Subject: Folding six-rotor crop sprayers for our district crews

We are a regional plant-protection authority. Our crews treat terraces and orchards that no tractor can reach, and today they do it with knapsack pumps. We want a folding six-rotor spraying drone that carries 30 kg of liquid (30 L). We will tender for 2,000 a year.

Two people lift it, so it may weigh 45 kg at most with its battery and an empty tank. Folded, it must stand in our pickups in a space 1.4 m long, 1.1 m wide and 1.1 m high. Fully loaded it must fly for eight minutes, and spray up to 12 L a minute. If one rotor stops, it must still come down under control.

It lands on rough ground. It must stand loaded on a 15° bank, and nothing but the landing gear may come within 250 mm of the soil. It must survive a landing at twice its loaded weight, even on two feet first. Crews will hose it down, and crop chemicals must not reach the electrics.

We already own packs and chargers. The pack has 14 cells, 51.8 V, 28 Ah, and weighs 10 kg. Its body is 220 x 153 mm and hangs 203 mm below a ledge. The contacts face down under a nose at the top of one long side. Pack and tank must come out without tools.

Our district workshops have hex keys and spanners, and must be able to change damaged parts with them. Bids above 5,500 euro an aircraft, without battery, will be excluded.

We know you as a maker of light-metal and plastic parts for farm machines. We understand that you have no carbon lay-up shop and no aluminium welder, and we do not expect you to set them up for this.

---

**What the rotors must lift**

I budget 36 kg with the battery, so 66 kg at take-off and 11 kg a rotor. A 950 mm propeller sweeps 0.71 m². At 108 N its ideal hover power is 108^1.5 / √(2 × 1.2 × 0.71) = 860 W, or 5.2 kW for six. With about 60% overall efficiency I reckon on 8.5 kW, which is 164 A from the pack.

The drives are bought: outrunners of 100 rpm/V, rated at 5 N m and 11 N m peak, turning the propellers directly. I expect 26 kg of peak thrust from each. If one rotor stops, its opposite must idle. The other four then carry 16.5 kg each, above their continuous rating but below their peak.

**Six arms round a tank**

The tank and battery need an open bay from above. Arms at the middle of the sides would put their roots in the way of the tank, so one arm leaves the nose, one the tail and four the corners. The corner rotors stand at 952 mm sideways and 502 mm fore and aft. Front and rear neighbours are then 1,004 mm apart, which leaves 54 mm between tips.

The tank sits 42.5 mm ahead of centre and the battery 166 mm behind it. Their moments are 1,275 and 1,660 kg mm, and pumps and avionics in the nose make up most of the difference. As the tank empties, the balance moves aft and the rear rotors take a larger share.

**Folding without collisions**

On each side the two hinge pins are only 442 mm apart, while each rotor lies 743 mm beyond its pin. If both arms folded level they would meet. I lean the pins 18°, so that front arms rise and rear arms drop as they fold through 109°. They cross about 160 mm apart in height and snap into rubber-lined cradles on the rails.

Nose and tail arms fold down. They are short, 490 mm from root to rotor; at the corner arms' 795 mm they would hit the ground.

At peak thrust a corner arm puts 255 N × 0.743 m = 190 N m on its hinge. The lean turns sin 18° of that, 59 N m, about the pin. On rear arms it presses the joint shut. On front arms it tries to fold the arm, so a threaded collar must hold it. The remaining 180 N m acts across the pin. If the two bushes took it alone, 21.5 mm apart, each would bear 8.4 kN, or 123 MPa on 8 x 8.5 mm. The butt face and collar must share this load, and I want a load test of the whole joint.

The price ceiling decides that all six hinges use the same root, socket and collar. They are merely rolled to different angles. The metal pieces are die-cast in A380 and machined where they meet; the collar is glass-filled nylon. Nose and tail have friction bushes under disc springs, meant to keep an unlocked arm from dropping on someone's hand. Their grip, wet too, must still be worked out: about 2 kg at 438 mm turns the pin with some 9 N m.

The tubes are carbon, 40 mm outside and 37 mm inside, bought cut and drilled. Where a corner tube leaves its socket, 165 N m on 1,683 mm³ gives 98 MPa. Aluminium of the same section would add about 0.8 kg over six arms.

**A body without welds**

A welded box needs a welder we don't have. Stacked carbon plates would be hard to seal. I use two die-cast end frames, with 6.8 mm walls at the arm seats and 3.2 mm between them, joined by two extruded rails. At 2,000 a year the dies pay for themselves, and each casting brings seats, bosses and ribs in one piece. The bay divider is sawn from the same 25 x 60 mm extrusion as the rails.

With all three rotors of one end at peak, the moment at the rails is 255 × (0.72 + 2 × 0.342) = 358 N m. Each rail takes half. Counting only its plain 1.5 mm box, 3,680 mm³, that is 49 MPa.

**Wet outside, dry inside**

Pumps, flow meter and manifolds hang under 2 mm aluminium belly plates. Hoses pass through the frames unbroken, so no hose joint lies beside a power board. Every hose and lead that passes a belly plate has its own grommet there. Gaskets close the belly hatches and the front canopy, and duckbills drain the bays.

Two pumps of 8 L/min draw from the tank through a 13 mm bore hose. One feeds three atomisers at the front, the other three at the rear. Each atomiser is a spinning disc under its rotor.

The tank is rotation-moulded HDPE. A blow mould would make tanks faster, but 2,000 a year doesn't need that. The tank rests on the rails by its shoulder, under two spring latches.

**Power and cables**

With all drives at their rating the pack gives 6 × 41 A plus 5 A of branches, 251 A; the socket is rated at 300 A. It floats 1.3 mm each way, so guides locate the pack and not the contacts. From there 25 mm² leads feed one board in each end of the body. Two 10-gauge leads, a signal cable and an 8 mm hose run inside each arm and through its hollow hinge. A loop of slack lies in the frame, between a clip and the hinge.

**Landing gear**

Four bent 25 x 1.5 mm tubes stand in cast sockets, joined by two skids and two braces. At twice loaded weight on two feet, each foot takes 650 N. The foot lies 78 mm sideways of the socket's mouth, so the leg sees 51 N m on 614 mm³, or 83 MPa. 6063-T6 yields near 170 MPa.

**Assembly and service**

Rails, divider and frames are bolted together on a flat jig. Battery socket, boards and avionics follow, then arms, belly plates with their wet units, landing gear, canopies, tank and cap. Propellers and battery go on last. The hatches open on the power boards while the aircraft stands on its legs.

**Check against the brief**

- 30 L: not shown yet. I estimate 31.1 L full to the roof, but the filler's lower lip lies about 3 mm below the tank's inner top, so the last 0.2 L or so may not go in. That leaves 30.9 L, only 3% over, so the inside must be measured in the model and a first moulding filled. With shoulder and filler 10 mm lower it would be about 1 L less (46 x 23 x 1 cm), and just miss.
- 45 kg: met. The budget is 36 kg; a first sum of pieces, wires and hoses comes nearer 40 kg.
- Folded space: met, at about 1.19 x 0.94 x 0.93 m over the blades.
- Eight minutes: to be tested. The pack holds 1,450 Wh and 8.5 kW for eight minutes uses 78% of it. At 40 kg empty the reserve shrinks: 9.3 kW uses 85%, before pumps and discs. Weight must come off unless your packs can give that much.
- 12 L/min: to be tested. The pumps give 16 L/min, but each feeds its manifold through a 5 mm bore. At 6 L/min that means 5 m/s, and about half a bar lost in the longer hose.
- One rotor stopped: to be tested in flight. With its opposite idle, yaw can't be steered apart from pitch and roll, so the flight controller needs a landing mode that lets the aircraft turn.
- 15° bank: met. The skids stand 236 mm out and I estimate the centre of mass 560 mm up, so it tips at about 23°.
- 250 mm clearance: met with the arms open, 290 mm under the tank's sump. Folded, the nose and tail arms hang to about 45 mm above the ground and the rear corner arms' atomisers to about 130 mm, so it should be folded on a level spot. Must the 250 mm hold folded too? Then these arms need another way to fold.
- Landing at twice weight: to be tested. The legs hold an upright load by calculation. Tilted 15°, 168 N a foot also pushes sideways, about 0.49 m below the socket; without help from braces and skids that can add 82 N m to a leg's load and pass yield. The whole frame must be worked out, and the tubes thickened if it fails; castings and couplers need a drop.
- Hosing down: missed with the arms folded, to be tested with them open. Folded, the cable ways through the hinges lie open to the jet. Each needs a rubber bellows round its leads and hose, fixed to both halves of the hinge; its fit in the closed joint must be tried.
- Your packs: the body fits, 220 mm between guides about 221 mm apart. The brief gives no sizes for contacts and nose and no permitted current, so I need a pack's drawing and data sheet. Pack and tank out without tools: met, though the tank's valve must be shut and its hose unscrewed by hand first.
- Workshop repair: met for most bolted pieces, missed for the leads of arms, pumps and sensors. Tubes are bonded into their hinge sockets, nozzle stems into their mounts, and each motor is soldered to a controller glued into its housing, so those are changed as units. The plugs of arm, pump and sensor leads are fitted after threading, so changing those leads, or an arm or front belly plate they pass through, takes crimping or soldering tools. Spare leads need ready-fitted contacts that pass the hinges and grommets, with snap-on housings, and the power boards need sockets to match.
- Price: not costed; pieces and assembly must be priced against the 5,500 euro before we bid. Shared hinges, one rail section and bought drives serve it.

Four weak spots stay open, and the first three must go. Nothing reports a loose collar; only an O-ring's drag and the crew's check guard against it. Each needs a switch that closes only with the collar fully home: the rotors mustn't start until all six are closed, and one that opens in flight must warn the pilot, not stop the rotors. The drives have no fuses, because a blown fuse would drop a rotor. Each drive needs one that passes peak current but opens on a short before the leads burn. It must also act before the pack's own protection, which would stop all six rotors; that needs a test with your packs. The radio can stop the rotors, but only the pack's switch or pulling the pack cuts the power; a cut-off within reach clear of the propellers is needed. The tank has no baffles, so a half-full load will slosh: it needs them unless flight tests show that the controller copes.

None of this is in the model below yet. Collar switches, fuses, the power cut-off, hinge bellows and the new plugs and sockets hold up its release, and so does your answer on the folded arms' clearance. For the switches I must still find a sealed place at each collar and a way for their leads; for the fuses, a rating and room on the power boards.

design.py (build123d, millimetres) builds the pieces and their assembly, and ends with product, the parts list, where each made piece names the folder of its shop programs. Its other words: bodies: what moves as one, the first standing still; joins: how the copies of a body hold; joints: a tree, each at 0 in the pose drawn; stops: copies that meet at the end of a range; order: each copy with the way it comes from, and how far; show: about six seconds of the product at work; carries: the load of its use; yearly: how many are made in a year; spec: the ratings, loads, sizes and flows of such a product; drives: what moves each axis; tools: tool points with their payload; balances: it walks, flies, swims or balances; harnesses: wires and cables with their ends, holds and runs, cut to length. Part 1 of 4:

FILE: design.py
"""Six-rotor folding crop sprayer, 30 L. The nose points to -y; +x is the aircraft's left."""
from collections import namedtuple
from functools import cache
from math import atan2, cos, degrees, hypot, pi, radians, sin, sqrt, tan

from build123d import *


# ---- Body. An end of the body is drawn pointing to +y, with z = 0 at its open underside.
BELLY_Z, FRAME_H = 540, 70
FRAME_WALL, ROOF, SEAT_WALL, BACK_WALL = 3.2, 2.2, 6.8, 3
CEILING = FRAME_H - ROOF
DRAFT, CORE_DRAFT = 1.5, 0.7
FRAME_Y = 160
CORNER_ROOT, CORNER_SWEEP, CORNER_REACH = (205, 230, 35), 20, 795
END_ROOT, END_RISE, END_REACH = (0, 395, 35), 9, 490
FRAME_PLAN = [(188, FRAME_Y), (219, 192), (182, 294), (117, 384), (42, 400)]
BAY_X, BAY_Y = 118, 243
BELLY_T, BELLY_BOSS = 2, 7.5
BELLY_SPOTS = [(178, 292), (115, 380), (42, 394.5)]
LEG_SPOTS, LEG_BOSS = [(148, 165), (205, 185), (185, 268)], 9  # a leg's socket is bolted to three pillars in the frame's thick walls
RAIL_W, RAIL_H, RAIL_WALL, RAIL_X, RAIL_PORT, RAIL_WEB = 25, 60, 1.5, 170.5, 4.5, 14.8
RAIL_PORTS = [(i * (RAIL_W / 2 - RAIL_PORT), j * (RAIL_H / 2 - RAIL_PORT)) for i in (1, -1) for j in (1, -1)]
RAIL_Z, RAIL_INNER, RAIL_OUTER = BELLY_Z + FRAME_H / 2, RAIL_X - RAIL_W / 2, RAIL_X + RAIL_W / 2
HATCH_Y, WINDOW_L, WINDOW_W, HATCH_LAP, HATCH_PITCH, DRAIN_D = 349, 190, 48, 10, 100, 6  # under each power board
HATCH_SEAL, HATCH_GAP, STANDOFF_D = 3, 2, 4.2  # the hatch's closed-cell foam, free and squeezed; the hatch seats on the self-clinching standoffs that are its nuts
CLINCH = {4: (5.4, 7.9, 2), 6: (8.7, 11, 4)}  # self-clinching nuts: hole, body, height
RAIL_MOUTH = (21, 2 * RAIL_WEB - 2, 8)
DIVIDER_Y = 76
GUIDE_T, GUIDE_PITCH, TANK_GUIDES, BATTERY_GUIDE, FRONT_GUIDES, GUIDE_PAD = 7.5, 20, (-112, 27), 200, 110, 4
BOARD_L, BOARD_W, BOARD_T, BOARD_Y, BOARD_Z = 130, 78, 2, 328, 60
BOARD_HOLES = [(i * 36, j * 34) for i in (1, -1) for j in (1, -1)]
DECK_Z, DECK_T, DECK_HOLES = FRAME_H + 4, 2, [(i * 96, y) for i in (1, -1) for y in (180, 300)]
DECK_PAD, DECK_PAD_D = (-42, 314), 19  # where the frame is gated, beside the flight controller; the sprue is cut off level with the canopy's lugs
ROOF_PORTS, GROMMET_D, DECK_PORT = [(50, 198), (-50, 198)], 20, 28
DECK_PORTS = [*ROOF_PORTS, DECK_PAD]
HOSE_D, PUMP_LEAD_D, SENSOR_LEAD_D, BELLY_PORT = 8, 5, 3, 12  # each hose and lead has a close grommet of its own in the belly
RISER_PORT, RETURN_PORT, PUMP_LEAD_PORT = (150, 285), (-138, 222), (49, 214)
SENSOR_PORTS = {"Obstacle radar": (18, 212), "Height radar": (-18, 212), "Flow signal": (8, 240), "Camera": (30, 242)}
CLIP_POSTS = {(123, 318, 55): -17, (78, 327, 29): 180, (-123, 318, 55): 17}  # each post's end, and how its cable clip is turned
MANIFOLD_Y, MANIFOLD_L, MANIFOLD_DROP, MANIFOLD_MOUTH, MANIFOLD_PITCH, MANIFOLD_FOOT = (176, 262), 100, 34, 17, 36, 16  # under the belly, outside the electrics' bay
SOCKET_Y, SOCKET_L, SOCKET_W, SOCKET_PITCH, SOCKET_FLANGE = 269, 72, 30, 92, (108, 40, 5)
SOCKET_FLOAT, SOCKET_RIM, SPACER_D, KERB_H = 1.3, 5, 6, 10  # the socket floats further than the pack can move in its guides; a kerb bears the pack
LATCH_Y, LATCH_PITCH, LATCH_AXIS, LATCH_BOLT, LATCH_REACH, LATCH_STROKE, LATCH_FOOT = 316, 34, 11, 12, 31, 12, 3  # spring bolts hold battery and tank down
AERIAL = (190, 225)
CANOPY_WALL, CANOPY_GAP, GASKET_T, GASKET_W, CANOPY_RIM = 2, 0.2, 2, 6, FRAME_H + 1.4
CANOPY_SIDE = [(150, FRAME_Y + 2), (188, 298)]
CANOPY_LUG, LUG_H, LUG_PITCH, LUG_RISE = (10, 5), 15, 270, 9  # two lugs on the front roof hold the canopy's back wall down on its gasket
NOTCH_W, NOTCH_TOP = 78, 78
BULKHEAD, BULKHEAD_T = [(186, 268), (110, 345), (0, 345)], 1.3  # a wall inside the front canopy shuts the deck off from the arm's arch
PANEL_Y, PANEL_SIZE, PANEL_DEPTH = 328, (58, 50, 5), 0.5

# ---- Folding hinge. x runs along the arm from the root's seat; the arm folds toward +y.
TUBE_D, TUBE_BORE, TUBE_START, TUBE_PAST, TUBE_PORT = 40, 37, 88, 46, 24
FOLD, LEAN = 109, 18  # the corner arms fold into their cradles; nose and tail fold as far downward
FLANGE_D, FLANGE_T, FLANGE_PCD, FLANGE_DRAFT, PILOT_D, PILOT_L = 68, 5, 59, 0.7, 44, 4
ROOT_D, ROOT_BORE, JOINT_X = 48, 39, 82
PIN_X, PIN_Y, PIN_D, KNUCKLE_R, KNUCKLE_W, FORK_GAP, FORK_W = 52, 30, 8, 9, 30, 32.3, 43
STOP_Y, SLOT_X, SLOT_R, HEEL, TONGUE_Y, TONGUE_R = 24.5, 43, 3.5, 15, 12, 24.4
BUSH_D, BUSH_L, BUSH_FLANGE, BUSH_RIM = 10, 8.5, 1, 15  # ISO 3547 flanged bush 8 x 10 x 9.5
# Nose and tail hinges are friction hinges: three nested disc springs press the fork on two flanges, which hold the unlocked arm
FRICTION_RIM, FRICTION_SEAT, FRICTION_BORE, HINGE_SPRING, HINGE_DISCS, HINGE_STACK = 16, BUSH_D + 0.06, PIN_D + 0.1, (15, 8.2, 0.8, 1.2), 3, 2.5
PIN_GRIP, PIN_NUT, PIN_THREAD, PIN_HEAD, PIN_KEY, PIN_PLAY, PIN_WASHER = FORK_W + 0.24, 6, 12, (13, 5), (5, 3), 0.04, (12, 6.4, 1.6)
LOCK_D, LOCK_CORE, LOCK_PITCH, LOCK_GROOVE, LOCK_PLAY = 52, 49.3, 4, 2.15, 0.4  # a square thread, 52 x 4
LOCK_X, LOCK_TURNS, ROOT_GROOVE_X, LOCK_RELIEF = 67, 4, 62.6, (84.5, 87)
COLLAR_GROOVE_X, GROOVE_TURNS = ROOT_GROOVE_X + LOCK_GROOVE - 0.03, LOCK_TURNS + 1
RING_D, RING_X, SLEEVE_D, SLEEVE_BORE, SLEEVE_END, KEY_X = 49.4, 90, 45, 40.4, 148, 120  # glass beads in the epoxy keep a 0.2 glue line round the tube
SLEEVE_LEAD, BUTT_STOCK, BUTT_PAD = 0.6, 0.3, (5, KNUCKLE_W / 2 + 0.3)  # the butt face is milled round a pad under the tongue
KNUCKLE_STOCK = 0.3  # the knuckle's ends are milled to fit the fork
KEY_D, DRAG_X, DRAG_GROOVE, DRAG_W, DRAG_BORE, DRAG_CORD = 2.5, 98, 48.4, 2.8, 45, 2  # an O-ring 45 x 2 in the collar drags on the sleeve, so that it cannot shake loose
COLLAR_D, COLLAR_END, COLLAR_PLAY = 58, 146, 0.25
COLLAR_SEAT = RING_X + 1 - 2 * COLLAR_PLAY / (RING_D - SLEEVE_D)
CRADLE_Y, CRADLE_W, CRADLE_R, JAW_TILT = 147, 20, 27.5, 6  # the jaw faces the way the tube comes
LINER_BORE, LINER_W, LINER_LIP, LINER_SKEW = 39.6, 14, 55, 17  # the lips leave 35 for the 40 tube, which crosses the liner aslant

# ---- Motor pod. The origin is where the rotor's axis meets the tube's; x points outboard.
POD_R, POD_TAIL, POD_W, POD_FLOOR, POD_SPLIT, POD_TOP, POD_WALL, POD_ROOF, FIN_TOP = 50, 88, 68, 20.5, 22.5, 50, 1.8, 3, 62
POD_SPOTS, POD_PAD = [(x, j * y) for x, y in ((-83.5, 29.5), (-20, 41.5), (20, 41.5)) for j in (1, -1)], 18
CLAMP_X, CLAMP_GAP, CLAMP_WALL, CLAMP_EAR = (-48, 44), 0.15, 2.2, 4  # each half stops short of the tube's axis; the screws draw the gap shut, which limits the squeeze
CLAMP_SPOTS = [(x, j * 26.5) for x in (-24, -8, 8, 24) for j in (1, -1)]
PEG_X, PEG_D = -34, 6  # a peg in the saddle enters a jig-drilled hole in the tube and sets the rotor's axis
MOTOR_D, MOTOR_H, MOTOR_PCD, PHASE_PORT, HUB_PCD = 104, 46, 40, (26, 22), 31
ESC_X, ESC_SIZE = -64, (38, 52, 22)
HUB_Z, HUB_T, HUB_BOSS, HUB_END, PIVOT, POST_D, POST_H, PLATE_T = POD_TOP + MOTOR_H, 5, 46, 14, 40, 12, 10.2, 2.5
BLADE_T, BLADE_ROOT, SHIM_T, PROP_D, BLADE_FOLD = 8, 14, 0.5, 950, 112.3
POST_FILLET, BLADE_EYE = 1, 14  # each blade turns on an ISO 3547 bush 12 x 14 x 8
SPRING_D, SPRING_BORE, SPRING_T, SPRING_FREE = 25, 12.2, 0.7, 1.6  # DIN 2093 C 25; fitted 1.2 high, it presses on the blade with 490 N
# station from the pivot, chord, thickness, pitch angle, lift of the section
BLADE_ROWS = [(24, 27, 8, 0, 0), (45, 34, 8, 7, 0.5), (70, 54, 7.5, 14, 2.5), (100, 73, 7, 18, 3), (135, 76, 6.5, 16.5, 3.5), (200, 66, 5.5, 13.5, 4),
              (280, 51, 4.2, 11, 5), (360, 36, 3, 9, 6), (420, 24, 2.2, 8, 7), (PROP_D / 2 - PIVOT, 18, 1.6, 8, 7.3)]
MOUNT_Z, MOUNT_PITCH = -44, 33
STEM_D, STEM_BORE, STEM_PITCH, STEM_THREAD, STEM_TOP, STEM_END = 20, 16, 1, 13, -48, -162  # M20 x 1
LIP_D, CAP_FLOOR = 19.2, 4.5
HEAD_D, HEAD_PITCH, GUARD_D, SPINNER_Z, DISC_Z, DISC_D, DISC_PITCH = 39, 30, 80, -165, -222, 66, 16
DISC_RIM = -2.6  # the level rim that the spray leaves, 7.6 under the guard

# ---- Landing gear
LEG_D, LEG_WALL, LEG_TOP, LEG_LEAN, LEG_SPLAY, LEG_BEND, LEG_START = 25, 1.5, (169, 191.5), 17, 25, 62, 12
FOOT_D, FOOT_RISE, SKID_END, COUPLER_D, COUPLER_L, COUPLER_PITCH = 38, 16, 208, 32, 44, 22
LEG_SEAT, SEAT_DEPTH, SEAT_FLANGE = 25.1, 52, 6
BRACE_D, BRACE_WALL, BRACE_Z, BRACE_START, TEE_L, TEE_BOLT = 14, 1.5, 350, 17, 40, 30
RADAR_PITCH, RADAR_DROP, RADAR_REACH, BRACKET_T, RADAR_SADDLE = 40, 30, 62, 2, 1.5

# ---- Tank, drawn with z = 0 on the rails
TANK_Y, TANK_Z, TANK_WALL = -42.5, RAIL_Z + RAIL_H / 2, 3
TANK_TOP, TANK_L, TANK_W, WELL_L, WELL_W, WELL_CORNER, WELL_DEPTH, SUMP_DEPTH = 148, 464, 232, 296, 208, 26, 303, 315
FLUTE_X, FLUTE_W, FLUTE_DEPTH = 45, 24, 9  # two flutes stiffen the well's back; a guide runs in one, so that the tank enters one way only
CATCH_Z, CATCH_DEPTH = -RAIL_H - LATCH_AXIS - LATCH_BOLT / 2 - 1, 12  # the ledge in each side of the well that a bolt lies over
TICK_DEPTH, SHOULDER_TICKS, WELL_TICKS = 1, range(30, 90, 20), range(-270, -90, 30)
NECK_AT, NECK_TILT, NECK_D, NECK_PITCH, NECK_THREAD, NECK_H, NECK_BORE = (-207, 0, 170), 30, 120, 3, 15, 26.5, 104
OUTLET_Y, OUTLET_Z, NICHE_W, OUTLET_D, OUTLET_PITCH, OUTLET_H, OUTLET_THREAD, OUTLET_BORE = -48, -286, 72, 42, 2, 21, 11, 31
SEAL_T, SEAL_GAP, CAP_WALL, CAP_SKIRT, CAP_LEAD, SPARE_THREAD, NECK_WALL, NECK_FLANGE = 2, 1.6, 3, 2.5, 3, 4, 3.6, 3
PUMP_AT, PUMP_DROP, PUMP_FEET = (96, 285), 52, [(i * 34, y) for i in (1, -1) for y in (-52, 22)]
METER_FEET, CAMERA_Y, CAMERA_DROP, CAMERA_PITCH = [(25, 13), (-25, 13)], 332, 60, 36
SUCTION_D, SUCTION_BORE, TAIL_BORE = 19, 13, 10  # both pumps' 16 L/min flow at 2 m/s

Drilled = namedtuple("Drilled", "at along d depth tap blind lead", defaults=(False, False, 0))
COARSE = {2.5: 0.45, 3: 0.5, 4: 0.7, 5: 0.8, 6: 1.0}
UP, DOWN = (0, 0, 1), (0, 0, -1)
ON_BASE, HANGING = (Align.CENTER, Align.CENTER, Align.MIN), (Align.CENTER, Align.CENTER, Align.MAX)
ALONG_X = Plane.YZ


# ---------------------------------------------------------------- shared features
def slope(angle):
    return tan(radians(angle))


def polar(r, angle):
    return r * cos(radians(angle)), r * sin(radians(angle))


def both_sides(points):
    return [(side * p[0], *p[1:]) for p in points for side in (1, -1)]


def spot(place, *point):
    return (place * Pos(*point)).position


def way(place, *direction):
    return (spot(place, *direction) - place.position).normalized()


def facing(at, direction):
    return Plane(at, z_dir=direction).location


def outline(points, plane=Plane.XY, corner=0):
    face = Face(Wire.make_polygon(points))
    face = face if face.normal_at().Z > 0 else Face(Wire.make_polygon(points[::-1]))
    return plane * (face.fillet_2d(corner, face.vertices()) if corner else face)


def slab(length, width, corner, at=(0, 0, 0), plane=Plane.XY):
    with BuildSketch(mode=Mode.PRIVATE) as sketch:
        RectangleRounded(length, width, corner)
    return plane * (Pos(*at) * sketch.face())


def revolved(points, plane=Plane.XY):
    """A (radius, height) outline revolved about the plane's normal."""
    return plane * Solid.revolve(outline(points, Plane.XZ), 360, Axis.Z)


def turned(points, plane=Plane.XY, mode=Mode.ADD):
    revolve(plane * outline(points, Plane.XZ), Axis(plane.origin, plane.z_dir), mode=mode)


def posts(tips, direction, d, length, draft=1.0, mode=Mode.ADD):
    """Bosses or core pins that are d across at their tips and widen toward their roots."""
    add([revolved([(0, 0), (d / 2, 0), (d / 2 + length * slope(draft), length), (0, length)], Plane(at, z_dir=direction)) for at in tips], mode=mode)


def post(tip, *sizes):
    posts([tip], *sizes)


def pair(pitch, y=0, z=0):
    return both_sides([(pitch / 2, y, z)])


def drill(holes):
    bores = []
    for hole in holes:
        r = hole.d / 2
        points = [(0, 0), (r + hole.lead, 0), *([(r, hole.lead)] if hole.lead else []), (r, hole.depth)]
        if hole.blind:
            r, floor = r - COARSE[hole.d] / 2, hole.depth + 3 * COARSE[hole.d]
            points += [(r, hole.depth), (r, floor), (0, floor + 0.6 * r)]
        else:
            points += [(0, hole.depth)]
        bores.append(revolved(points, Plane(hole.at, z_dir=hole.along)))
    add(bores, mode=Mode.SUBTRACT)


def wall(a, b, lean=0.0):
    """The face over the line a to b of a plan that runs anticlockwise, leaning in at the top."""
    out = Vector(b[1] - a[1], a[0] - b[0]).normalized()
    return Plane((*a, 0), z_dir=(out.X, out.Y, slope(lean)))


def facet(a, b, c):
    normal = (Vector(b) - Vector(a)).cross(Vector(c) - Vector(a))
    return Plane(a, z_dir=normal if normal.Z > 0 else -normal)


def faceted(faces, inset=0.0):
    """The solid behind all of these faces and their mirror images in x."""
    solid = Solid.make_box(1200, 1200, 1200, Plane((-600, -600, -600)))
    for face in faces:
        for side in (1, -1) if abs(face.z_dir.X) > 1e-6 else (1,):
            at, out = face.origin - face.z_dir * inset, face.z_dir
            solid = solid.split(Plane((side * at.X, at.Y, at.Z), z_dir=(side * out.X, out.Y, out.Z)), Keep.BOTTOM)
    return solid


def rounded(faces, radius, inset=0.0):
    """The same with every edge rounded."""
    return faceted(faces, radius).offset_3d(None, radius - inset, kind=Kind.ARC)


def level(z, up=1):
    return Plane((0, 0, z), z_dir=(0, 0, up))


def upright(edges):
    return [e for e in edges if abs(e.tangent_at(0.5).Z) > 0.7]


# ---------------------------------------------------------------- where the links stand
REAR, FRONT = Pos(0, 0, BELLY_Z), Pos(0, 0, BELLY_Z) * Rot(0, 0, 180)
END_SEAT = Pos(END_ROOT) * Rot(0, 0, 90) * Rot(0, -END_RISE, 0)
SEAT_A, SEAT_B = (Pos(p) * Rot(0, 0, a) for p, a in zip(both_sides([CORNER_ROOT]), (CORNER_SWEEP, 180 - CORNER_SWEEP)))
Arm = namedtuple("Arm", "name end seat roll reach spin")  # roll turns the hinge about the arm; spin 1 is anticlockwise from above
ARMS = [Arm("nose", FRONT, END_SEAT, -90, END_REACH, -1), Arm("front left", FRONT, SEAT_B, LEAN, CORNER_REACH, 1),
        Arm("rear left", REAR, SEAT_A, 180 + LEAN, CORNER_REACH, -1), Arm("tail", REAR, END_SEAT, -90, END_REACH, 1),
        Arm("rear right", REAR, SEAT_B, -LEAN, CORNER_REACH, -1), Arm("front right", FRONT, SEAT_A, 180 - LEAN, CORNER_REACH, 1)]
HINGES = [a.end * a.seat * Rot(a.roll, 0, 0) for a in ARMS]
PODS = [a.end * a.seat * Pos(a.reach, 0, 0) for a in ARMS]
FLANGE_SPOTS = [polar(FLANGE_PCD / 2, a) for a in range(0, 360, 60)]
FOLDED = HINGES[1] * Pos(PIN_X, PIN_Y) * Rot(0, 0, FOLD) * Pos(-PIN_X, -PIN_Y)
STOWED = FOLDED.position + way(FOLDED, 1, 0, 0) * ((CRADLE_Y - FOLDED.position.Y) / way(FOLDED, 1, 0, 0).Y)
CRADLE_EYE = (round(STOWED.X - RAIL_OUTER, 1), round(STOWED.Z - RAIL_Z, 1))
TANK = Pos(0, TANK_Y, TANK_Z)
NECK = Pos(NECK_AT) * Rot(0, -NECK_TILT, 0)
OUTLET = Pos(0, OUTLET_Y - OUTLET_H, OUTLET_Z) * Rot(90, 0, 0)
NECK_SEAT, OUTLET_SEAT = NECK * Pos(0, 0, -NECK_H), OUTLET * Pos(0, 0, -OUTLET_H)
LEG_WAY = Vector(*polar(sin(radians(LEG_LEAN)), 90 - LEG_SPLAY), -cos(radians(LEG_LEAN)))
LEG_HEAD = Vector(*LEG_TOP, BELLY_Z - BELLY_T)
LEG_KNEE, BRACE_AT = (LEG_HEAD + LEG_WAY * ((z - LEG_HEAD.Z) / LEG_WAY.Z) for z in (FOOT_D / 2, BRACE_Z))
LEG_TURN = LEG_WAY.get_angle(Vector(0, -1, 0))
LEG_RUN = (LEG_KNEE - LEG_HEAD).length - LEG_BEND * slope(LEG_TURN / 2)
LEG_TOE = LEG_KNEE.Y - LEG_BEND * slope(LEG_TURN / 2) - SKID_END
TEE_SKEW = 90 - LEG_WAY.get_angle(Vector(1, 0, 0))
LEG_RAKE = degrees(atan2(LEG_WAY.Y, -LEG_WAY.Z))
BRACE_HALF, SKID_HALF = round(BRACE_AT.X - BRACE_START, 1), SKID_END - 0.5


# ---------------------------------------------------------------- body
def frame_faces():
    """Each outer wall of an end frame, with its thickness at the rim."""
    a, b, c, d, e = FRAME_PLAN
    return [(wall((0, FRAME_Y), a), BACK_WALL), (wall(a, b, DRAFT), SEAT_WALL), (Plane(CORNER_ROOT, z_dir=way(SEAT_A, 1, 0, 0)), SEAT_WALL),
            (wall(c, d, DRAFT), FRAME_WALL), (wall(d, e, DRAFT), FRAME_WALL), (Plane(END_ROOT, z_dir=way(END_SEAT, 1, 0, 0)), SEAT_WALL)]


def battery_bay(grow, lean):
    x, y = BAY_X + grow, BAY_Y + grow
    bay = faceted([wall((x, 0), (x, y), lean), wall((x, y), (0, y), lean), wall((0, 0), (x, 0)), level(-10, -1), level(200)])
    return bay.fillet(4 + grow, upright(bay.edges()))


@cache
def frame_skin(rear, inside=False):
    faces = []
    for face, thick in frame_faces():
        if inside and abs(face.z_dir.Z) < 1e-6:
            face = Plane((face.origin.X, face.origin.Y, 0), z_dir=face.z_dir + Vector(0, 0, slope(CORE_DRAFT)))
        faces.append(face.offset(-thick * inside))
    solid = faceted([*faces, level(CEILING if inside else FRAME_H), level(-1 * inside, -1)])
    solid = solid.fillet(2 if inside else 3, [e for e in solid.edges() if e.center().Z > 1])
    if inside:  # the back wall is as thick as an arm's seat where the rails pull on it
        plan = [(BAY_X + 8, FRAME_Y), (RAIL_X + 30, FRAME_Y), (RAIL_X + 30, FRAME_Y + SEAT_WALL), (BAY_X + 22, FRAME_Y + SEAT_WALL)]
        foot = Solid.extrude_taper(outline(plan, level(-2)), (0, 0, FRAME_H + 2), -CORE_DRAFT)
        solid = solid.cut(foot, foot.mirror(Plane.YZ))
    return solid.cut(battery_bay(BACK_WALL * inside, -CORE_DRAFT)) if rear else solid


def belly_spots(rear):
    return both_sides([*BELLY_SPOTS, (80, (BAY_Y if rear else FRAME_Y) + 4.5)])


def skirt_spots():
    """Where the canopy's screws enter the frame, and the way out there."""
    c, d, e = FRAME_PLAN[2:]
    places = []
    for a, b in ((c, d), (d, e)):
        face, middle = wall(a, b, DRAFT), Vector((a[0] + b[0]) / 2, (a[1] + b[1]) / 2, 32)
        middle -= face.z_dir * (middle - face.origin).dot(face.z_dir)
        places += zip(map(Vector, both_sides([tuple(middle)])), map(Vector, both_sides([tuple(face.z_dir)])))
    return places


def lug_spots():
    """The same for the two screws in the front canopy's back wall, in front of the tank."""
    face = canopy_walls()[-1].offset(-CANOPY_WALL - CANOPY_GAP)
    return [(face.intersect(Axis(at, (0, 1, 0))), face.z_dir) for at in pair(LUG_PITCH, 0, FRAME_H + LUG_RISE)]


def lug_feet(grow=0.0):
    wide, thick = CANOPY_LUG
    return [slab(wide + 2 * grow, thick + 2 * grow, 1 + grow, (at.X, at.Y - LUG_RISE * slope(DRAFT) + thick / 2, 0)) for at, _ in lug_spots()]


def canopy_spots(rear):
    return skirt_spots() + ([] if rear else lug_spots())


def battery_guides():
    return [Rot(0, 0, turn) * Pos(BAY_X, side * BATTERY_GUIDE, 0) * Rot(0, CORE_DRAFT, 0) * Pos(0, 0, FRAME_H / 2) * Rot(0, -90, 0) for side, turn in ((1, 0), (-1, 180))]


def front_guides():
    return [Plane(at, UP, (0, -1, 0)).location for at in pair(FRONT_GUIDES, FRAME_Y - GUIDE_PAD, FRAME_H / 2 - 2)]


def frame_holes(rear):
    seats = [a.seat * Rot(a.roll, 0, 0) for a in ARMS if (a.end is REAR) == rear]
    holes = [Drilled(spot(s, 0, y, z), way(s, -1, 0, 0), 4, 9, True) for s in seats for y, z in FLANGE_SPOTS]
    holes += [Drilled(s.position, way(s, -1, 0, 0), PILOT_D, SEAT_WALL + 2, lead=0.6) for s in seats]
    holes += [Drilled((side * RAIL_X + x, FRAME_Y, FRAME_H / 2 + z), (0, 1, 0), 5.5, SEAT_WALL + 2) for side in (1, -1) for x, z in RAIL_PORTS]
    holes += [Drilled((x, y, 0), UP, 4, 10, True, True) for x, y in belly_spots(rear)]
    holes += [Drilled((x, BOARD_Y + y, BOARD_Z), UP, 3, 6, True, True) for x, y in BOARD_HOLES]
    holes += [Drilled(at, UP, 3, 7, True, True) for at in CLIP_POSTS]
    holes += [Drilled(at, -out, 3, 6, True) for at, out in canopy_spots(rear)]
    holes += [Drilled((x, y, 0), UP, 5, 14, True, True) for x, y in both_sides(LEG_SPOTS)]
    holes += [Drilled(spot(g, *p), way(g, *DOWN), 3, 5 if rear else 5 + GUIDE_PAD, True) for g in (battery_guides() if rear else front_guides()) for p in pair(GUIDE_PITCH)]
    if rear:
        holes += [Drilled((x, y, FRAME_H), DOWN, 4, 8, True) for x, y in both_sides([(SOCKET_PITCH / 2, SOCKET_Y)])]
        holes += [Drilled(at, DOWN, 4, 8, True, True) for at in pair(LATCH_PITCH, LATCH_Y, FRAME_H + KERB_H)]
    else:
        holes += [Drilled((x, y, DECK_Z), DOWN, 3, 8, True) for x, y in DECK_HOLES]
        holes += [Drilled((x, y, FRAME_H), DOWN, 6, 9, True) for x, y in both_sides([AERIAL])]
    return holes


SLIDES = [(SEAT_A, Vector(1, 0, 0)), (SEAT_B, Vector(-1, 0, 0)), (END_SEAT, Vector(0, 1, 0))]


def frame_cores():
    """What the four side cores leave open: leads for the arms' pilot bores, and the mouths of the rails."""
    bores = [Solid.make_cone(18.8, 17.6, 24, Plane(spot(seat, -SEAT_WALL / 2, 0, 0) + out * 12, z_dir=-out)) for seat, out in SLIDES]
    mouths = [Solid.extrude_taper(slab(*RAIL_MOUTH, (x, FRAME_H / 2, 0), Plane((0, FRAME_Y - 0.5, 0), (-1, 0, 0), (0, 1, 0))), (0, SEAT_WALL + 2, 0), 2) for x in (RAIL_X, -RAIL_X)]
    return bores, mouths


@cache
def frame_casting(rear, cored=True):
    with BuildPart() as frame:
        add(frame_skin(rear))
        add(frame_skin(rear, True), mode=Mode.SUBTRACT)
        posts([(x, y, 0) for x, y in belly_spots(rear)], UP, BELLY_BOSS, CEILING + 1, 0.6)
        posts([(x, y, 0) for x, y in both_sides(LEG_SPOTS)], UP, LEG_BOSS, CEILING + 1, 0.6)
        posts([(x, BOARD_Y + y, BOARD_Z) for x, y in BOARD_HOLES], UP, 6.5, CEILING + 1 - BOARD_Z, 2)
        posts([at - out * 2 - Vector(0, 0, 5) for at, out in skirt_spots()], UP, 6, CEILING - 26, 2)
        for at in CLIP_POSTS:
            post(at, UP, 6.2, CEILING + 1 - at[2])
        # roof ribs carry the arms' bending across the frame
        ribs = [(0, 288, 360), (0, 372, 246)] + ([] if rear else [(0, 245, 392)])
        for x, y, length in ribs:
            extrude(outline([(y - 1.3, CEILING + 1), (y - 1, CEILING - 5), (y + 1, CEILING - 5), (y + 1.3, CEILING + 1)], Plane.YZ), length / 2, both=True)
        for x, y, d in both_sides([(SOCKET_PITCH / 2, SOCKET_Y, 9)] if rear else [(*AERIAL, 12)]):
            post((x, y, CEILING - 4.5), UP, d, 5, 3)
        add(frame_skin(rear), mode=Mode.INTERSECT)
        if rear:  # the kerb under the pack's nose, the latch's bosses, and between them the pad where the frame is gated
            top = FRAME_H + KERB_H
            extrude(slab(80, 2.8, 1, (0, BAY_Y + 2.5, FRAME_H)), KERB_H, taper=DRAFT)
            posts(pair(LATCH_PITCH, LATCH_Y, top), DOWN, 8, KERB_H + 0.5, 3)
            post((0, LATCH_Y, top), DOWN, DECK_PAD_D, KERB_H + 0.5, 3)
            post((0, LATCH_Y, top - 3.5), DOWN, DECK_PAD_D - 7, KERB_H, 5, Mode.SUBTRACT)
        else:
            posts([(*p, DECK_Z) for p in DECK_HOLES], DOWN, 7, DECK_Z - FRAME_H + 0.5, 3)
            extrude([slab(50, 18, 4, (0, 0, -GUIDE_PAD), Plane(g)) for g in front_guides()], GUIDE_PAD, taper=10)
            extrude([Pos(0, 0, FRAME_H) * foot for foot in lug_feet()], LUG_H, taper=DRAFT)
            post((*DECK_PAD, FRAME_H + LUG_H), DOWN, DECK_PAD_D, LUG_H + 0.5, 3)
            post((*DECK_PAD, FRAME_H + LUG_H - 3.5), DOWN, DECK_PAD_D - 7, LUG_H, 5, Mode.SUBTRACT)
        if cored:
            if rear:
                extrude(slab(SOCKET_L + 3, SOCKET_W + 3, 3, (0, SOCKET_Y, FRAME_H + 0.5)), -ROOF - 1, taper=3, mode=Mode.SUBTRACT)
            else:
                for x, y in ROOF_PORTS:
                    post((x, y, CEILING - 0.5), UP, GROMMET_D, ROOF + 1, 2, Mode.SUBTRACT)
            add(sum(frame_cores(), []), mode=Mode.SUBTRACT)
    return frame.part


def end_frame(rear):
    with BuildPart() as frame:
        add(frame_casting(rear))
        drill(frame_holes(rear))
    return frame.part


def make_front_frame():
    return end_frame(False)


def make_rear_frame():
    return end_frame(True)


def leg_seats():
    """The legs' sockets under one end of the body; a socket's x is the way its leg leans."""
    return [Pos(x, y, -BELLY_T) * Rot(0, 0, 90 - side * LEG_SPLAY) for (x, y), side in zip(both_sides([LEG_TOP]), (1, -1))]


SEAT_SPOTS = [tuple(spot(leg_seats()[0].inverse(), *p))[:2] for p in LEG_SPOTS]
PUMP_SPOTS = [(x + i, y + j) for x, y in both_sides([PUMP_AT]) for i, j in PUMP_FEET]
METER_SPOTS = [(x, PUMP_AT[1] + y) for x, y in METER_FEET]
MANIFOLD_FEET, MANIFOLD_OUTLETS = both_sides([(MANIFOLD_PITCH / 2, MANIFOLD_FOOT)]), (MANIFOLD_PITCH, 0, -MANIFOLD_PITCH)
MANIFOLD_SPOTS = [[(x, y + j) for x, j in MANIFOLD_FEET] for y in MANIFOLD_Y]
UNIT_SPOTS = [MANIFOLD_SPOTS[0] + PUMP_SPOTS + METER_SPOTS, MANIFOLD_SPOTS[1]]  # front, rear: all that is wet is screwed on from below
HOSE_PORTS = [[*((x, y) for x in MANIFOLD_OUTLETS), feed] for y, feed in zip(MANIFOLD_Y, (RISER_PORT, RETURN_PORT))]
RADIO_SPOTS = [(-122, 350), (122, 350)]  # a radio aerial hangs under each end
HANGER_SPOTS = both_sides([(CAMERA_PITCH / 2, CAMERA_Y + 16)])
HATCH_SPOTS = pair(WINDOW_L + HATCH_LAP, HATCH_Y) + [p for side in (1, -1) for p in pair(HATCH_PITCH, HATCH_Y + side * (WINDOW_W + HATCH_LAP) / 2)]
DRAINS = [(x, BOARD_Y + y) for x, y in BOARD_HOLES if y < 0]  # a key reaches the board's two inner screws through them once their valves are pulled


def hatch_window():
    return slab(WINDOW_L, WINDOW_W, 12, (0, HATCH_Y, 0))


def belly_plate(rear):
    with BuildPart() as plate:
        extrude(frame_skin(rear).faces().sort_by(Axis.Z)[0], BELLY_T, DOWN)
        extrude(hatch_window(), -BELLY_T, mode=Mode.SUBTRACT)
        bores = [(p, 4.5) for p in belly_spots(rear)] + [(p, 5.5) for p in both_sides(LEG_SPOTS)] + [(p, DRAIN_D) for p in DRAINS]
        bores += [(p, STANDOFF_D) for p in HATCH_SPOTS] + [(p, CLINCH[d][0]) for d, spots in ((4, UNIT_SPOTS[rear]), (6, [RADIO_SPOTS[rear]])) for p in spots]
        bores += [(p, BELLY_PORT) for p in HOSE_PORTS[rear] + ([] if rear else [*both_sides([PUMP_LEAD_PORT]), *SENSOR_PORTS.values()])]
        drill([Drilled((*p[:2], 0), DOWN, d, BELLY_T) for p, d in bores])
    return plate.part


def hatch_outline():
    return slab(WINDOW_L + 2 * HATCH_LAP, WINDOW_W + 2 * HATCH_LAP, 16, (0, HATCH_Y, 0))


def make_hatch_gasket():
    with BuildPart() as gasket:
        extrude(hatch_outline(), HATCH_SEAL)
        extrude(hatch_window(), HATCH_SEAL, mode=Mode.SUBTRACT)
        drill([Drilled(p, UP, STANDOFF_D, HATCH_SEAL) for p in HATCH_SPOTS])
    return gasket.part


def make_socket_gasket():
    """Foam that seals the floating battery socket to the roof."""
    with BuildPart() as gasket:
        extrude(slab(*SOCKET_FLANGE), GASKET_T)
        extrude(slab(SOCKET_L, SOCKET_W, 3), GASKET_T, mode=Mode.SUBTRACT)
        drill([Drilled(p, UP, SPACER_D, GASKET_T) for p in pair(SOCKET_PITCH)])
    return gasket.part


def make_belly_hatch():
    """It opens on the power board and the arms' plugs while the aircraft stands on its legs; the front one carries the camera."""
    with BuildPart() as hatch:
        extrude(hatch_outline(), -BELLY_T)
        drill([Drilled(p, DOWN, 3.4, BELLY_T) for p in HATCH_SPOTS] + [Drilled((*p, 0), DOWN, 4.5, BELLY_T) for p in HANGER_SPOTS])
    return hatch.part


def make_front_belly_plate():
    return belly_plate(False)


def make_rear_belly_plate():
    return belly_plate(True)


@cache
def rail_section():
    """A box section with a screw port in each corner; its hollow is the cable way between the frames."""
    x, z, port = RAIL_W / 2 - RAIL_WALL, RAIL_H / 2 - RAIL_WALL, 2 * RAIL_PORT - RAIL_WALL - 0.5
    quarter = [(x, z - port), (x - port, z - port), (x - port, z)]
    half = quarter + [(-u, v) for u, v in quarter[::-1]]
    with BuildSketch() as section:
        RectangleRounded(RAIL_W, RAIL_H, 2)
        add(outline(half + [(-u, -v) for u, v in half], corner=2), mode=Mode.SUBTRACT)
        with Locations(*((-x, side * GUIDE_PITCH / 2) for side in (1, -1))):  # beads for the guides' threads
            add(outline([(-0.5, -4.5), (0, -4.5), (2, -2.5), (2, 2.5), (0, 4.5), (-0.5, 4.5)]))
        with Locations((0, RAIL_WEB), (0, -RAIL_WEB)):  # webs that take the cradle bolts' clamp
            Rectangle(RAIL_W - 1, RAIL_WALL)
        with Locations(*RAIL_PORTS):
            Circle((5 - COARSE[5]) / 2, mode=Mode.SUBTRACT)
    return section.face()


def port_holes(half):
    return [Drilled((x, end * half, z), (0, -end, 0), 5, 15, True) for end in (1, -1) for x, z in RAIL_PORTS]


def rail_holes():
    """The same rail serves both sides, rolled over about its length."""
    inner, across = -RAIL_W / 2, (1, 0, 0)
    holes = [Drilled((inner, DIVIDER_Y + y, z), across, 5.5, RAIL_W) for y, z in RAIL_PORTS]
    holes += [Drilled((inner, y, z), across, 4.5, RAIL_W) for y in (CRADLE_Y, -CRADLE_Y) for z in CRADLE_BOLTS]
    holes += [Drilled((inner, y, z), across, 3, 5, True) for y in TANK_GUIDES for z in (GUIDE_PITCH / 2, -GUIDE_PITCH / 2)]
    holes += [Drilled((0, TANK_Y + y, side * RAIL_H / 2), (0, 0, -side), RIVET_D, RAIL_WALL + 0.5, lead=0.5) for side in (1, -1) for y, _, _ in pair(LATCH_PITCH)]
    return holes + port_holes(FRAME_Y)


CRADLE_BOLTS, RIVET_D = (18, -18), 6


def make_side_rail():
    with BuildPart() as rail:
        extrude(Plane.XZ * rail_section(), FRAME_Y, both=True)
        drill(rail_holes())
    return rail.part


def divider_holes():
    return port_holes(RAIL_INNER) + [Drilled((-RAIL_W / 2, -FLUTE_X, z), (1, 0, 0), 3, 5, True) for z, _, _ in pair(GUIDE_PITCH)]


def make_bay_divider():
    with BuildPart() as divider:
        extrude(Plane.XZ * rail_section(), RAIL_INNER, both=True)
        drill(divider_holes())
    return divider.part


def guide_pockets():
    return [Solid.make_loft([slab(6.5, 10, 1, (side * 21, 0, 0)).outer_wire(), slab(1.6, 9.4, 0.6, (side * 18.7, 0, 3.6)).outer_wire()], True) for side in (1, -1)]


def make_bay_guide():
    """A ramped shoe that centres tank or battery as it drops in."""
    with BuildPart() as guide:
        loft([slab(56, 16, 3), slab(36, 15, 3, (0, 0, GUIDE_T))], ruled=True)
        extrude(slab(31, 9, 3, (0, 0, GUIDE_T)), 2.5 - GUIDE_T, taper=2, mode=Mode.SUBTRACT)
        add(guide_pockets(), mode=Mode.SUBTRACT)
        for x in (GUIDE_PITCH / 2, -GUIDE_PITCH / 2):
            post((x, 0, 0), UP, 3.4, 3, 1, Mode.SUBTRACT)
    return guide.part


def make_deck():
    with BuildPart() as deck:
        half = [(104, 170), (104, 308), (50, 336)]
        extrude(outline(half + [(-x, y) for x, y in half[::-1]], corner=6), DECK_T)
        drill([Drilled((*p, 0), UP, 3.4, DECK_T) for p in DECK_HOLES] + [Drilled((*p, 0), UP, DECK_PORT, DECK_T) for p in DECK_PORTS])
    return deck.part


# ---------------------------------------------------------------- canopies
BROW = facet((0, 298, 154), (40, 298, 154), (0, 394, 102))


def bulkhead_faces(out, lean=0.0):
    return [Plane(face.origin + Vector(0, 0, CANOPY_RIM), z_dir=face.z_dir).offset(out) for face in map(wall, BULKHEAD, BULKHEAD[1:], (lean, lean))]


def canopy_walls():
    c, d, e = FRAME_PLAN[2:]
    skirt = [wall(a, b, DRAFT).offset(CANOPY_WALL + CANOPY_GAP) for a, b in ((c, d), (d, e), ((e[0], e[1] + 1), (0, e[1] + 1)))]
    return [*skirt, wall(*CANOPY_SIDE, DRAFT), wall((0, CANOPY_SIDE[0][1]), CANOPY_SIDE[0], DRAFT)]


@cache
def canopy_skin(rear, inset):
    """The faceted hood, inset from its outer face."""
    floor, far = level(-20, -1), [wall((0, 100), (300, 100)), wall((300, 100), (300, 450)), wall((300, 450), (0, 450))]
    if rear:
        crowns = [[level(112), facet((150, 162, 100), (187, 298, 100), (136, 162, 112)), facet((187, 298, 100), (120, 388, 100), (170, 296, 112)),
                   facet((120, 386, 100), (40, 403, 100), (40, 388, 112))]]
    else:
        peak = (128, 262, 110)
        cheeks = [facet((60, 162, 124), (60, 290, 124), peak), facet((150, 162, 97), (187, 298, 74), peak),
                  facet((187, 298, 74), (120, 388, 74), peak), facet((120, 388, 74), (60, 290, 124), peak)]
        shoulder = [level(134), facet((62, 162, 134), (62, 300, 134), (84, 162, 116)), facet((0, 304, 134), (60, 304, 134), (0, 402, 80))]
        ridge = [level(154), facet((43, 162, 154), (40, 298, 154), (62, 162, 128)), BROW,
                 facet((40, 298, 154), (36, 394, 102), (56, 300, 130)), facet((0, 394, 102), (40, 394, 102), (0, 403, 82))]
        crowns = [cheeks, shoulder, ridge]
    solids = [rounded([*faces, *far, floor], 5, inset) for faces in crowns]
    plan = faceted([*canopy_walls(), level(-10 - inset * 2, -1), level(200)], inset)
    plan = plan.fillet(8 - inset, upright(plan.edges()))
    return (solids[0].fuse(*solids[1:]) if len(solids) > 1 else solids[0]) & plan


@cache
def canopy_trim(rear):
    """What is open under the hood: the step onto the frame's roof, the rising hem, the arm's arch and the battery's bay."""
    step = FRAME_PLAN[2][1] + 3
    with BuildPart() as trim:
        extrude(outline([(60, -80), (60, CANOPY_RIM), (step, CANOPY_RIM), (step + 4, 4), (380, 10), (404, 24), (500, 24), (500, -80)], Plane.YZ), 300, both=True)
        arch = [(NOTCH_W / 2 + 4, -30), (NOTCH_W / 2 - 1, NOTCH_TOP), (1 - NOTCH_W / 2, NOTCH_TOP), (-NOTCH_W / 2 - 4, -30)]
        extrude(outline(arch, Plane.XZ.offset(-500), 14), 115)
        if rear:
            half = [(BAY_X + 3, 60), (BAY_X + 3, BAY_Y + 3), (58, BAY_Y + 3), (58, 296), (28, 312), (28, 360)]
            extrude(outline(half + [(-x, y) for x, y in half[::-1]], Plane.XY.offset(60), 6), 100, taper=1)
    return trim.part


def skirt_holes(rear):
    return [Drilled(at + out * (CANOPY_WALL + CANOPY_GAP), -out, 3.4, CANOPY_WALL + 0.5) for at, out in canopy_spots(rear)]


@cache
def canopy_moulding(rear):
    with BuildPart() as hood:
        add(canopy_skin(rear, 0))
        add(canopy_skin(rear, CANOPY_WALL), mode=Mode.SUBTRACT)
        add(canopy_trim(rear), mode=Mode.SUBTRACT)
        if not rear:
            bulkhead = faceted([*bulkhead_faces(BULKHEAD_T / 2, -0.55), level(CANOPY_RIM, -1)]).cut(faceted(bulkhead_faces(-BULKHEAD_T / 2, 0.55)))
            add(bulkhead & canopy_skin(rear, CANOPY_WALL / 2))
            panel = Plane(BROW.intersect(Axis((0, PANEL_Y, 0), UP)), (1, 0, 0), BROW.z_dir).offset(PANEL_DEPTH)
            extrude(slab(*PANEL_SIZE, plane=panel), -2 * PANEL_DEPTH, taper=45, mode=Mode.SUBTRACT)
    return hood.part


def canopy(rear):
    with BuildPart() as hood:
        add(canopy_moulding(rear))
        drill(skirt_holes(rear))
    return hood.part


def make_front_canopy():
    return canopy(False)


def make_rear_canopy():
    return canopy(True)


def make_canopy_gasket():
    """A closed ring of foam under the front canopy's rim and bulkhead."""
    edge, inner = (faceted([*(f.offset(out - CANOPY_WALL / 2) for f in canopy_walls()[3:]), *bulkhead_faces(out), level(0, -1), level(100)]) for out in (GASKET_W / 2, -GASKET_W / 2))
    with BuildPart() as gasket:
        extrude(Pos(0, 0, -FRAME_H) * edge.cut(inner).split(level(FRAME_H), Keep.BOTTOM).faces().sort_by(Axis.Z)[-1], GASKET_T, UP)
        extrude(lug_feet(CANOPY_GAP), GASKET_T, mode=Mode.SUBTRACT)
    return gasket.part


# ---------------------------------------------------------------- cradles for the folded arms
CRADLE_FOOT = 4.4
CRADLE_HOLES = [Drilled((0, y, 0), (1, 0, 0), 4.5, CRADLE_FOOT) for y in CRADLE_BOLTS]


@cache
def cradle_moulding():
    """A lattice strut with an open jaw; x runs out from the rail."""
    eye = Vector(CRADLE_EYE)
    jaw = lambda r, a: eye + Vector(polar(r, a))
    low, high = (Vector(3, -9), jaw(CRADLE_R + 3, 280)), (Vector(3, 33), jaw(CRADLE_R + 3, 168))
    knots = [(high, low)[k % 2][0] * (1 - f) + (high, low)[k % 2][1] * f for k, f in enumerate((0.14, 0.26, 0.44, 0.52, 0.74, 0.78))]
    lips = [(jaw(CRADLE_R + 2.3, JAW_TILT + side * 74), jaw(CRADLE_R + 8.5, JAW_TILT + side * 59)) for side in (1, -1)]
    bars = [(*ends, 3.4) for ends in (low, high, *lips)] + [(a, b, 2.4) for a, b in zip(knots, knots[1:])]
    with BuildPart() as cradle:
        with BuildSketch() as ring:
            with Locations(eye):
                Circle(CRADLE_R + 4.4)
                Circle(CRADLE_R, mode=Mode.SUBTRACT)
            add(outline([eye, *(jaw(80, JAW_TILT + a) for a in (-65, 0, 65))]), mode=Mode.SUBTRACT)
        extrude(ring.sketch, CRADLE_W / 2, taper=1)
        extrude([slab((b - a).length + 1, thick, 0.8, plane=Plane((a + b) / 2, x_dir=b - a, z_dir=UP)) for a, b, thick in bars], CRADLE_W / 2, taper=1)
        extrude(slab(CRADLE_FOOT, 64, 1, (CRADLE_FOOT / 2, 5, 0)), CRADLE_W / 2, taper=0.6)
        mirror(about=Plane.XY)
    return cradle.part


def make_arm_cradle():
    with BuildPart() as cradle:
        add(cradle_moulding())
        drill(CRADLE_HOLES)
    return cradle.part


def make_cradle_liner():
    """The tube snaps past its lips. Its bore flares to both sides, so that one liner grips the slanting tube of any corner."""
    r = LINER_BORE / 2
    waist, flare = r / cos(radians(LINER_SKEW)), LINER_W / 2 * slope(LINER_SKEW)
    with BuildPart() as liner:
        with BuildSketch():
            Circle(CRADLE_R)
            lips = [(0, 0), polar(waist, LINER_LIP), polar(CRADLE_R + 1, LINER_LIP + 6), (40, CRADLE_R)]
            add(outline(lips + [(x, -y) for x, y in lips[:0:-1]]), mode=Mode.SUBTRACT)
        extrude(amount=LINER_W / 2)
        for z, high in ((0, waist), (LINER_W / 2, waist + flare)):
            with BuildSketch(Plane.XY.offset(z)):
                Ellipse(r, high)
        loft(mode=Mode.SUBTRACT)
        mirror(about=Plane.XY)
    return liner.part


# ---------------------------------------------------------------- folding hinge
def flange_face(y):
    """The outer face of the root's flange, which has draft to both sides."""
    return FLANGE_T + (FLANGE_D / 2 - abs(y)) * slope(FLANGE_DRAFT)


def lock_groove(inner, outer, start):
    """The square thread's groove between two diameters, turn by turn from x = start."""
    section = outline([(inner / 2, 0), (outer / 2, 0), (outer / 2, LOCK_GROOVE), (inner / 2, LOCK_GROOVE)], Plane.XZ)
    turn = Solid.sweep(section, Wire([Edge.make_helix(LOCK_PITCH, LOCK_PITCH, inner / 2)]), is_frenet=True)
    for k in range(GROOVE_TURNS):
        add(ALONG_X.offset(start + k * LOCK_PITCH) * turn, mode=Mode.SUBTRACT)


ROOT_WAY = [(0, -PILOT_L - 1), (ROOT_BORE / 2 + 0.3, -PILOT_L - 1), (ROOT_BORE / 2, 6), (ROOT_BORE / 2 + 1.5, 12), (ROOT_BORE / 2 + 2.6, JOINT_X + 1), (0, JOINT_X + 1)]


@cache
def root_casting(stock=0.5):
    with BuildPart() as root:
        extrude(outline([(-stock, -40), (flange_face(40), -40), (flange_face(0), 0), (flange_face(40), 40), (-stock, 40)]), 40, both=True)
        turned([(0, -2), (FLANGE_D / 2, -2), (FLANGE_D / 2, 9), (0, 9)], ALONG_X, Mode.INTERSECT)
        pilot, thread = PILOT_D / 2 - 0.05 + stock, LOCK_D / 2 + stock
        turned([(0, -PILOT_L - stock), (pilot, -PILOT_L - stock), (pilot + 0.2, 0), (ROOT_D / 2 + 1.5, 0), (ROOT_D / 2 + 1.5, 5.5), (ROOT_D / 2, 8), (ROOT_D / 2, LOCK_X - 3),
                (thread, LOCK_X + 1), (thread, JOINT_X + stock), (0, JOINT_X + stock)], ALONG_X)
        with BuildPart() as fork:
            with BuildSketch():
                with Locations((PIN_X, PIN_Y)):
                    Circle(KNUCKLE_R)
                add(outline([(22, 8), (PIN_X + KNUCKLE_R + 0.5, 8), Vector(PIN_X, PIN_Y) + Vector(polar(KNUCKLE_R, 6)), Vector(PIN_X, PIN_Y) + Vector(polar(KNUCKLE_R, 140))]))
            extrude(amount=FORK_W, both=True)
            ear = lambda y: FORK_W / 2 - (y - PIN_Y) * slope(1)
            extrude(outline([(10, ear(10)), (40, ear(40)), (40, -ear(40)), (10, -ear(10))], Plane.YZ), JOINT_X, mode=Mode.INTERSECT)
            gap = FORK_GAP / 2 - stock
            extrude(outline([(STOP_Y + stock, gap - 0.3), (40, gap), (40, -gap), (STOP_Y + stock, 0.3 - gap)], Plane.YZ), JOINT_X, mode=Mode.SUBTRACT)
        turned(ROOT_WAY, ALONG_X, Mode.SUBTRACT)
    return root.part


ROOT_HOLES = [Drilled((0, y, z), (1, 0, 0), 4.5, 6) for y, z in FLANGE_SPOTS]
PIN_HOLE = Drilled((PIN_X, PIN_Y, FORK_W / 2 + 0.2), DOWN, PIN_D, FORK_W + 1)


def make_hinge_root():
    with BuildPart() as root:
        add(root_casting())
        pilot, thread = PILOT_D / 2 - 0.05, LOCK_D / 2
        turned([(0, -9), (40, -9), (40, 0), (pilot, 0), (pilot, 0.5 - PILOT_L), (pilot - 0.5, -PILOT_L), (0, -PILOT_L)], ALONG_X, Mode.SUBTRACT)
        turned([(0, JOINT_X), (thread - 1, JOINT_X), (thread, JOINT_X - 1), (thread, LOCK_X - 3), (30, LOCK_X - 3), (30, 90), (0, 90)], ALONG_X, Mode.SUBTRACT)
        lock_groove(LOCK_CORE, LOCK_D + 2, ROOT_GROOVE_X)
        with Locations((PIN_X, STOP_Y + 10, 0)):
            Box(60, 20, FORK_GAP, mode=Mode.SUBTRACT)
        extrude(slab(60, FORK_GAP, SLOT_R, (SLOT_X + 30, 0, -STOP_Y - 3), Plane.XZ), 14, mode=Mode.SUBTRACT)
        drill([*ROOT_HOLES, PIN_HOLE])
    return root.part

SOCKET_MOUTH, MOUTH_OFFSET = 32, 2  # the cable way lies off centre, and runs on as a trough along the tongue
MOUTH_AXIS = Plane((0, -MOUTH_OFFSET, 0), (0, -1, 0), (1, 0, 0))
SOCKET_WAY = [(0, 0), (SOCKET_MOUTH / 2 + 1, 0), (SOCKET_MOUTH / 2, JOINT_X), (SOCKET_MOUTH / 2 + 0.3, RING_X), (0, RING_X)]


@cache
def socket_casting(stock=0.5):
    pin = Vector(PIN_X, PIN_Y)
    # the heel lands on the root's stop face when the arm is folded
    heel = [pin + Vector(x, y).rotate(Axis.Z, -FOLD) for x, y in ((0, 7.5), (-HEEL, 0), (-HEEL, STOP_Y - PIN_Y), (0, STOP_Y - PIN_Y))]
    with BuildPart() as socket:
        tongue = [(PIN_X - 7, 26), (PIN_X + 10, TONGUE_Y), (JOINT_X - 8, TONGUE_Y), (JOINT_X - 2.5, TONGUE_Y - 2), (JOINT_X + 0.5, TONGUE_Y - 6),
                  (JOINT_X + 3, TONGUE_Y), (JOINT_X + 3, 25), (PIN_X + 4, PIN_Y - 1)]
        end = KNUCKLE_W / 2 + KNUCKLE_STOCK
        turned([(0, 0), (KNUCKLE_R, 0), (KNUCKLE_R - end * slope(CORE_DRAFT), end), (0, end)], Plane(pin))
        extrude([outline(tongue), outline(heel)], KNUCKLE_W / 2, taper=CORE_DRAFT)
        # cored from both sides, so that the tongue is an I-section; it flares into the ring
        extrude(slab(19, 3, 1.2, (PIN_X + 20, TONGUE_Y + 6, KNUCKLE_W / 2)), 3 - KNUCKLE_W / 2, taper=3, mode=Mode.SUBTRACT)
        post((PIN_X + 6.5, 21.5, 2), UP, 3.6, KNUCKLE_W / 2, 2, Mode.SUBTRACT)
        mirror(about=Plane.XY)
        turned([(TONGUE_R, LOCK_X - 0.5), (TONGUE_R, RING_X), (PIN_Y + 2, RING_X), (PIN_Y + 2, LOCK_X - 4)], ALONG_X, Mode.SUBTRACT)  # the collar passes over the tongue
        butt = JOINT_X - BUTT_STOCK
        turned([(0, butt), (RING_D / 2, butt), (RING_D / 2, RING_X), (SLEEVE_D / 2, RING_X + 1), (SLEEVE_D / 2, SLEEVE_END), (0, SLEEVE_END)], ALONG_X)
        bore = SLEEVE_BORE / 2 - stock
        turned(SOCKET_WAY, MOUTH_AXIS, Mode.SUBTRACT)
        turned([(0, TUBE_START + stock), (bore - 0.4, TUBE_START + stock), (bore + 0.25, SLEEVE_END), (0, SLEEVE_END)], ALONG_X, Mode.SUBTRACT)
        for side in (UP, DOWN):
            post(pin, side, BUSH_D - 1.5, KNUCKLE_W, 1.5, Mode.SUBTRACT)
    return socket.part


BUSH_HOLE = Drilled((PIN_X, PIN_Y, KNUCKLE_W / 2), DOWN, BUSH_D, KNUCKLE_W)
KEY_HOLES = [Drilled((KEY_X, 0, side * SLEEVE_D / 2), (0, 0, -side), KEY_D, 5, True) for side in (1, -1)]


def make_hinge_socket():
    with BuildPart() as socket:
        add(socket_casting())
        r, skin, lead = SLEEVE_BORE / 2, SLEEVE_D / 2, SLEEVE_END - SLEEVE_LEAD / slope(30)
        turned([(0, TUBE_START), (r, TUBE_START), (r, lead), (r + SLEEVE_LEAD, SLEEVE_END), (0, SLEEVE_END)], ALONG_X, Mode.SUBTRACT)
        turned([(skin, lead), (skin + 1, SLEEVE_END), (skin - SLEEVE_LEAD, SLEEVE_END)], ALONG_X, Mode.SUBTRACT)
        with BuildSketch(ALONG_X.offset(JOINT_X)):
            Circle(RING_D / 2 + 1)
            with Locations((BUTT_PAD[0], 0)):
                Rectangle(RING_D, 2 * BUTT_PAD[1], align=(Align.MIN, Align.CENTER), mode=Mode.SUBTRACT)
        extrude(amount=-1, mode=Mode.SUBTRACT)
        for side in (1, -1):
            post((PIN_X, PIN_Y, side * KNUCKLE_W / 2), (0, 0, side), 2 * KNUCKLE_R, 1, 0, Mode.SUBTRACT)
        drill([BUSH_HOLE, *KEY_HOLES])
    return socket.part


COLLAR_BORE, COLLAR_MAJOR = LOCK_CORE + LOCK_PLAY, LOCK_D + LOCK_PLAY
COLLAR_GROOVES = [(COLLAR_MAJOR + 0.2, LOCK_RELIEF), (DRAG_GROOVE, (DRAG_X - DRAG_W / 2, DRAG_X + DRAG_W / 2))]


@cache
def collar_moulding():
    bore, r = SLEEVE_D / 2 + COLLAR_PLAY, COLLAR_D / 2
    with BuildPart() as collar:
        rows = [(4.4, r - 3.4, RING_X), (3.2, r - 4.1, COLLAR_END - 7), (3, r - 6.2, COLLAR_END - 1)]
        rib = loft([slab(6, wide, 1, (out, 0, x), ALONG_X) for wide, out, x in rows], ruled=True, mode=Mode.PRIVATE)
        add([Rot(angle, 0, 0) * rib for angle in range(15, 360, 30)])
        turned([(0, LOCK_X), (r + 0.2, LOCK_X), (r - 0.2, RING_X + 3), (r - 2.7, RING_X + 6), (r - 3.4, COLLAR_END), (0, COLLAR_END)], ALONG_X)
        turned([(0, LOCK_X), (COLLAR_BORE / 2 + 1, LOCK_X), (COLLAR_BORE / 2 + 0.26, LOCK_X + 0.8), (COLLAR_BORE / 2, RING_X), (RING_D / 2, RING_X), (bore, COLLAR_SEAT),
                (bore + 0.55, COLLAR_END), (0, COLLAR_END)], ALONG_X, Mode.SUBTRACT)
    return collar.part


def make_lock_collar():
    with BuildPart() as collar:
        add(collar_moulding())
        for d, (start, end) in COLLAR_GROOVES:
            turned([(0, start), (d / 2, start), (d / 2, end), (0, end)], ALONG_X, Mode.SUBTRACT)
        lock_groove(COLLAR_BORE - 2, COLLAR_MAJOR, COLLAR_GROOVE_X)
    return collar.part


def hex_socket(top, across, depth):
    extrude(outline([polar(across / sqrt(3), a) for a in range(0, 360, 60)], Plane.XY.offset(top)), -depth, mode=Mode.SUBTRACT)


def make_hinge_pin():
    (head, high), r, tip = PIN_HEAD, (PIN_D - PIN_PLAY) / 2, -PIN_GRIP - PIN_THREAD
    with BuildPart() as pin:
        turned([(0, high), (head / 2 - 0.5, high), (head / 2, high - 0.5), (head / 2, 0), (r, 0), (r, -PIN_GRIP), (PIN_NUT / 2, -PIN_GRIP), (PIN_NUT / 2, tip), (0, tip)])
        hex_socket(high, *PIN_KEY)
    return pin.part


def arm_tube(reach, rolls):
    """Roll-wrapped carbon tube, supplied cut and drilled, with its ports' edges rounded and sealed; a glass ply at each end keeps the carbon off the aluminium."""
    with BuildPart() as tube:
        turned([(TUBE_BORE / 2, TUBE_START), (TUBE_D / 2, TUBE_START), (TUBE_D / 2, reach + TUBE_PAST), (TUBE_BORE / 2, reach + TUBE_PAST)], ALONG_X)
        drill([Drilled((reach, 0, TUBE_D), DOWN, TUBE_PORT, 2 * TUBE_D), Drilled((reach + PEG_X, 0, 0), UP, PEG_D + 0.1, TUBE_D)])
        drill([Drilled(spot(Rot(r, 0, 0), KEY_X, 0, TUBE_D), way(Rot(r, 0, 0), *DOWN), KEY_D + 0.1, 2 * TUBE_D) for r in rolls])
    return tube.part


def make_corner_tube():
    return arm_tube(CORNER_REACH, (LEAN, -LEAN))


def make_end_tube():
    return arm_tube(END_REACH, (90,))


# ---------------------------------------------------------------- motor pod
def pod_prism(inset, z, height, taper, mode=Mode.ADD):
    """The pod's keyhole plan: a drum under the motor and a box for the controller."""
    r = POD_R - inset
    turned([(0, z), (r, z), (r - abs(height) * slope(taper), z + height), (0, z + height)], mode=mode)
    extrude(slab(POD_TAIL - inset, POD_W - 2 * inset, 5 - inset, ((inset - POD_TAIL) / 2, 0, z)), height, taper=taper, mode=mode)


def tube_seat():
    turned([(0, -100), (TUBE_D / 2, -100), (TUBE_D / 2, 100), (0, 100)], ALONG_X, Mode.SUBTRACT)
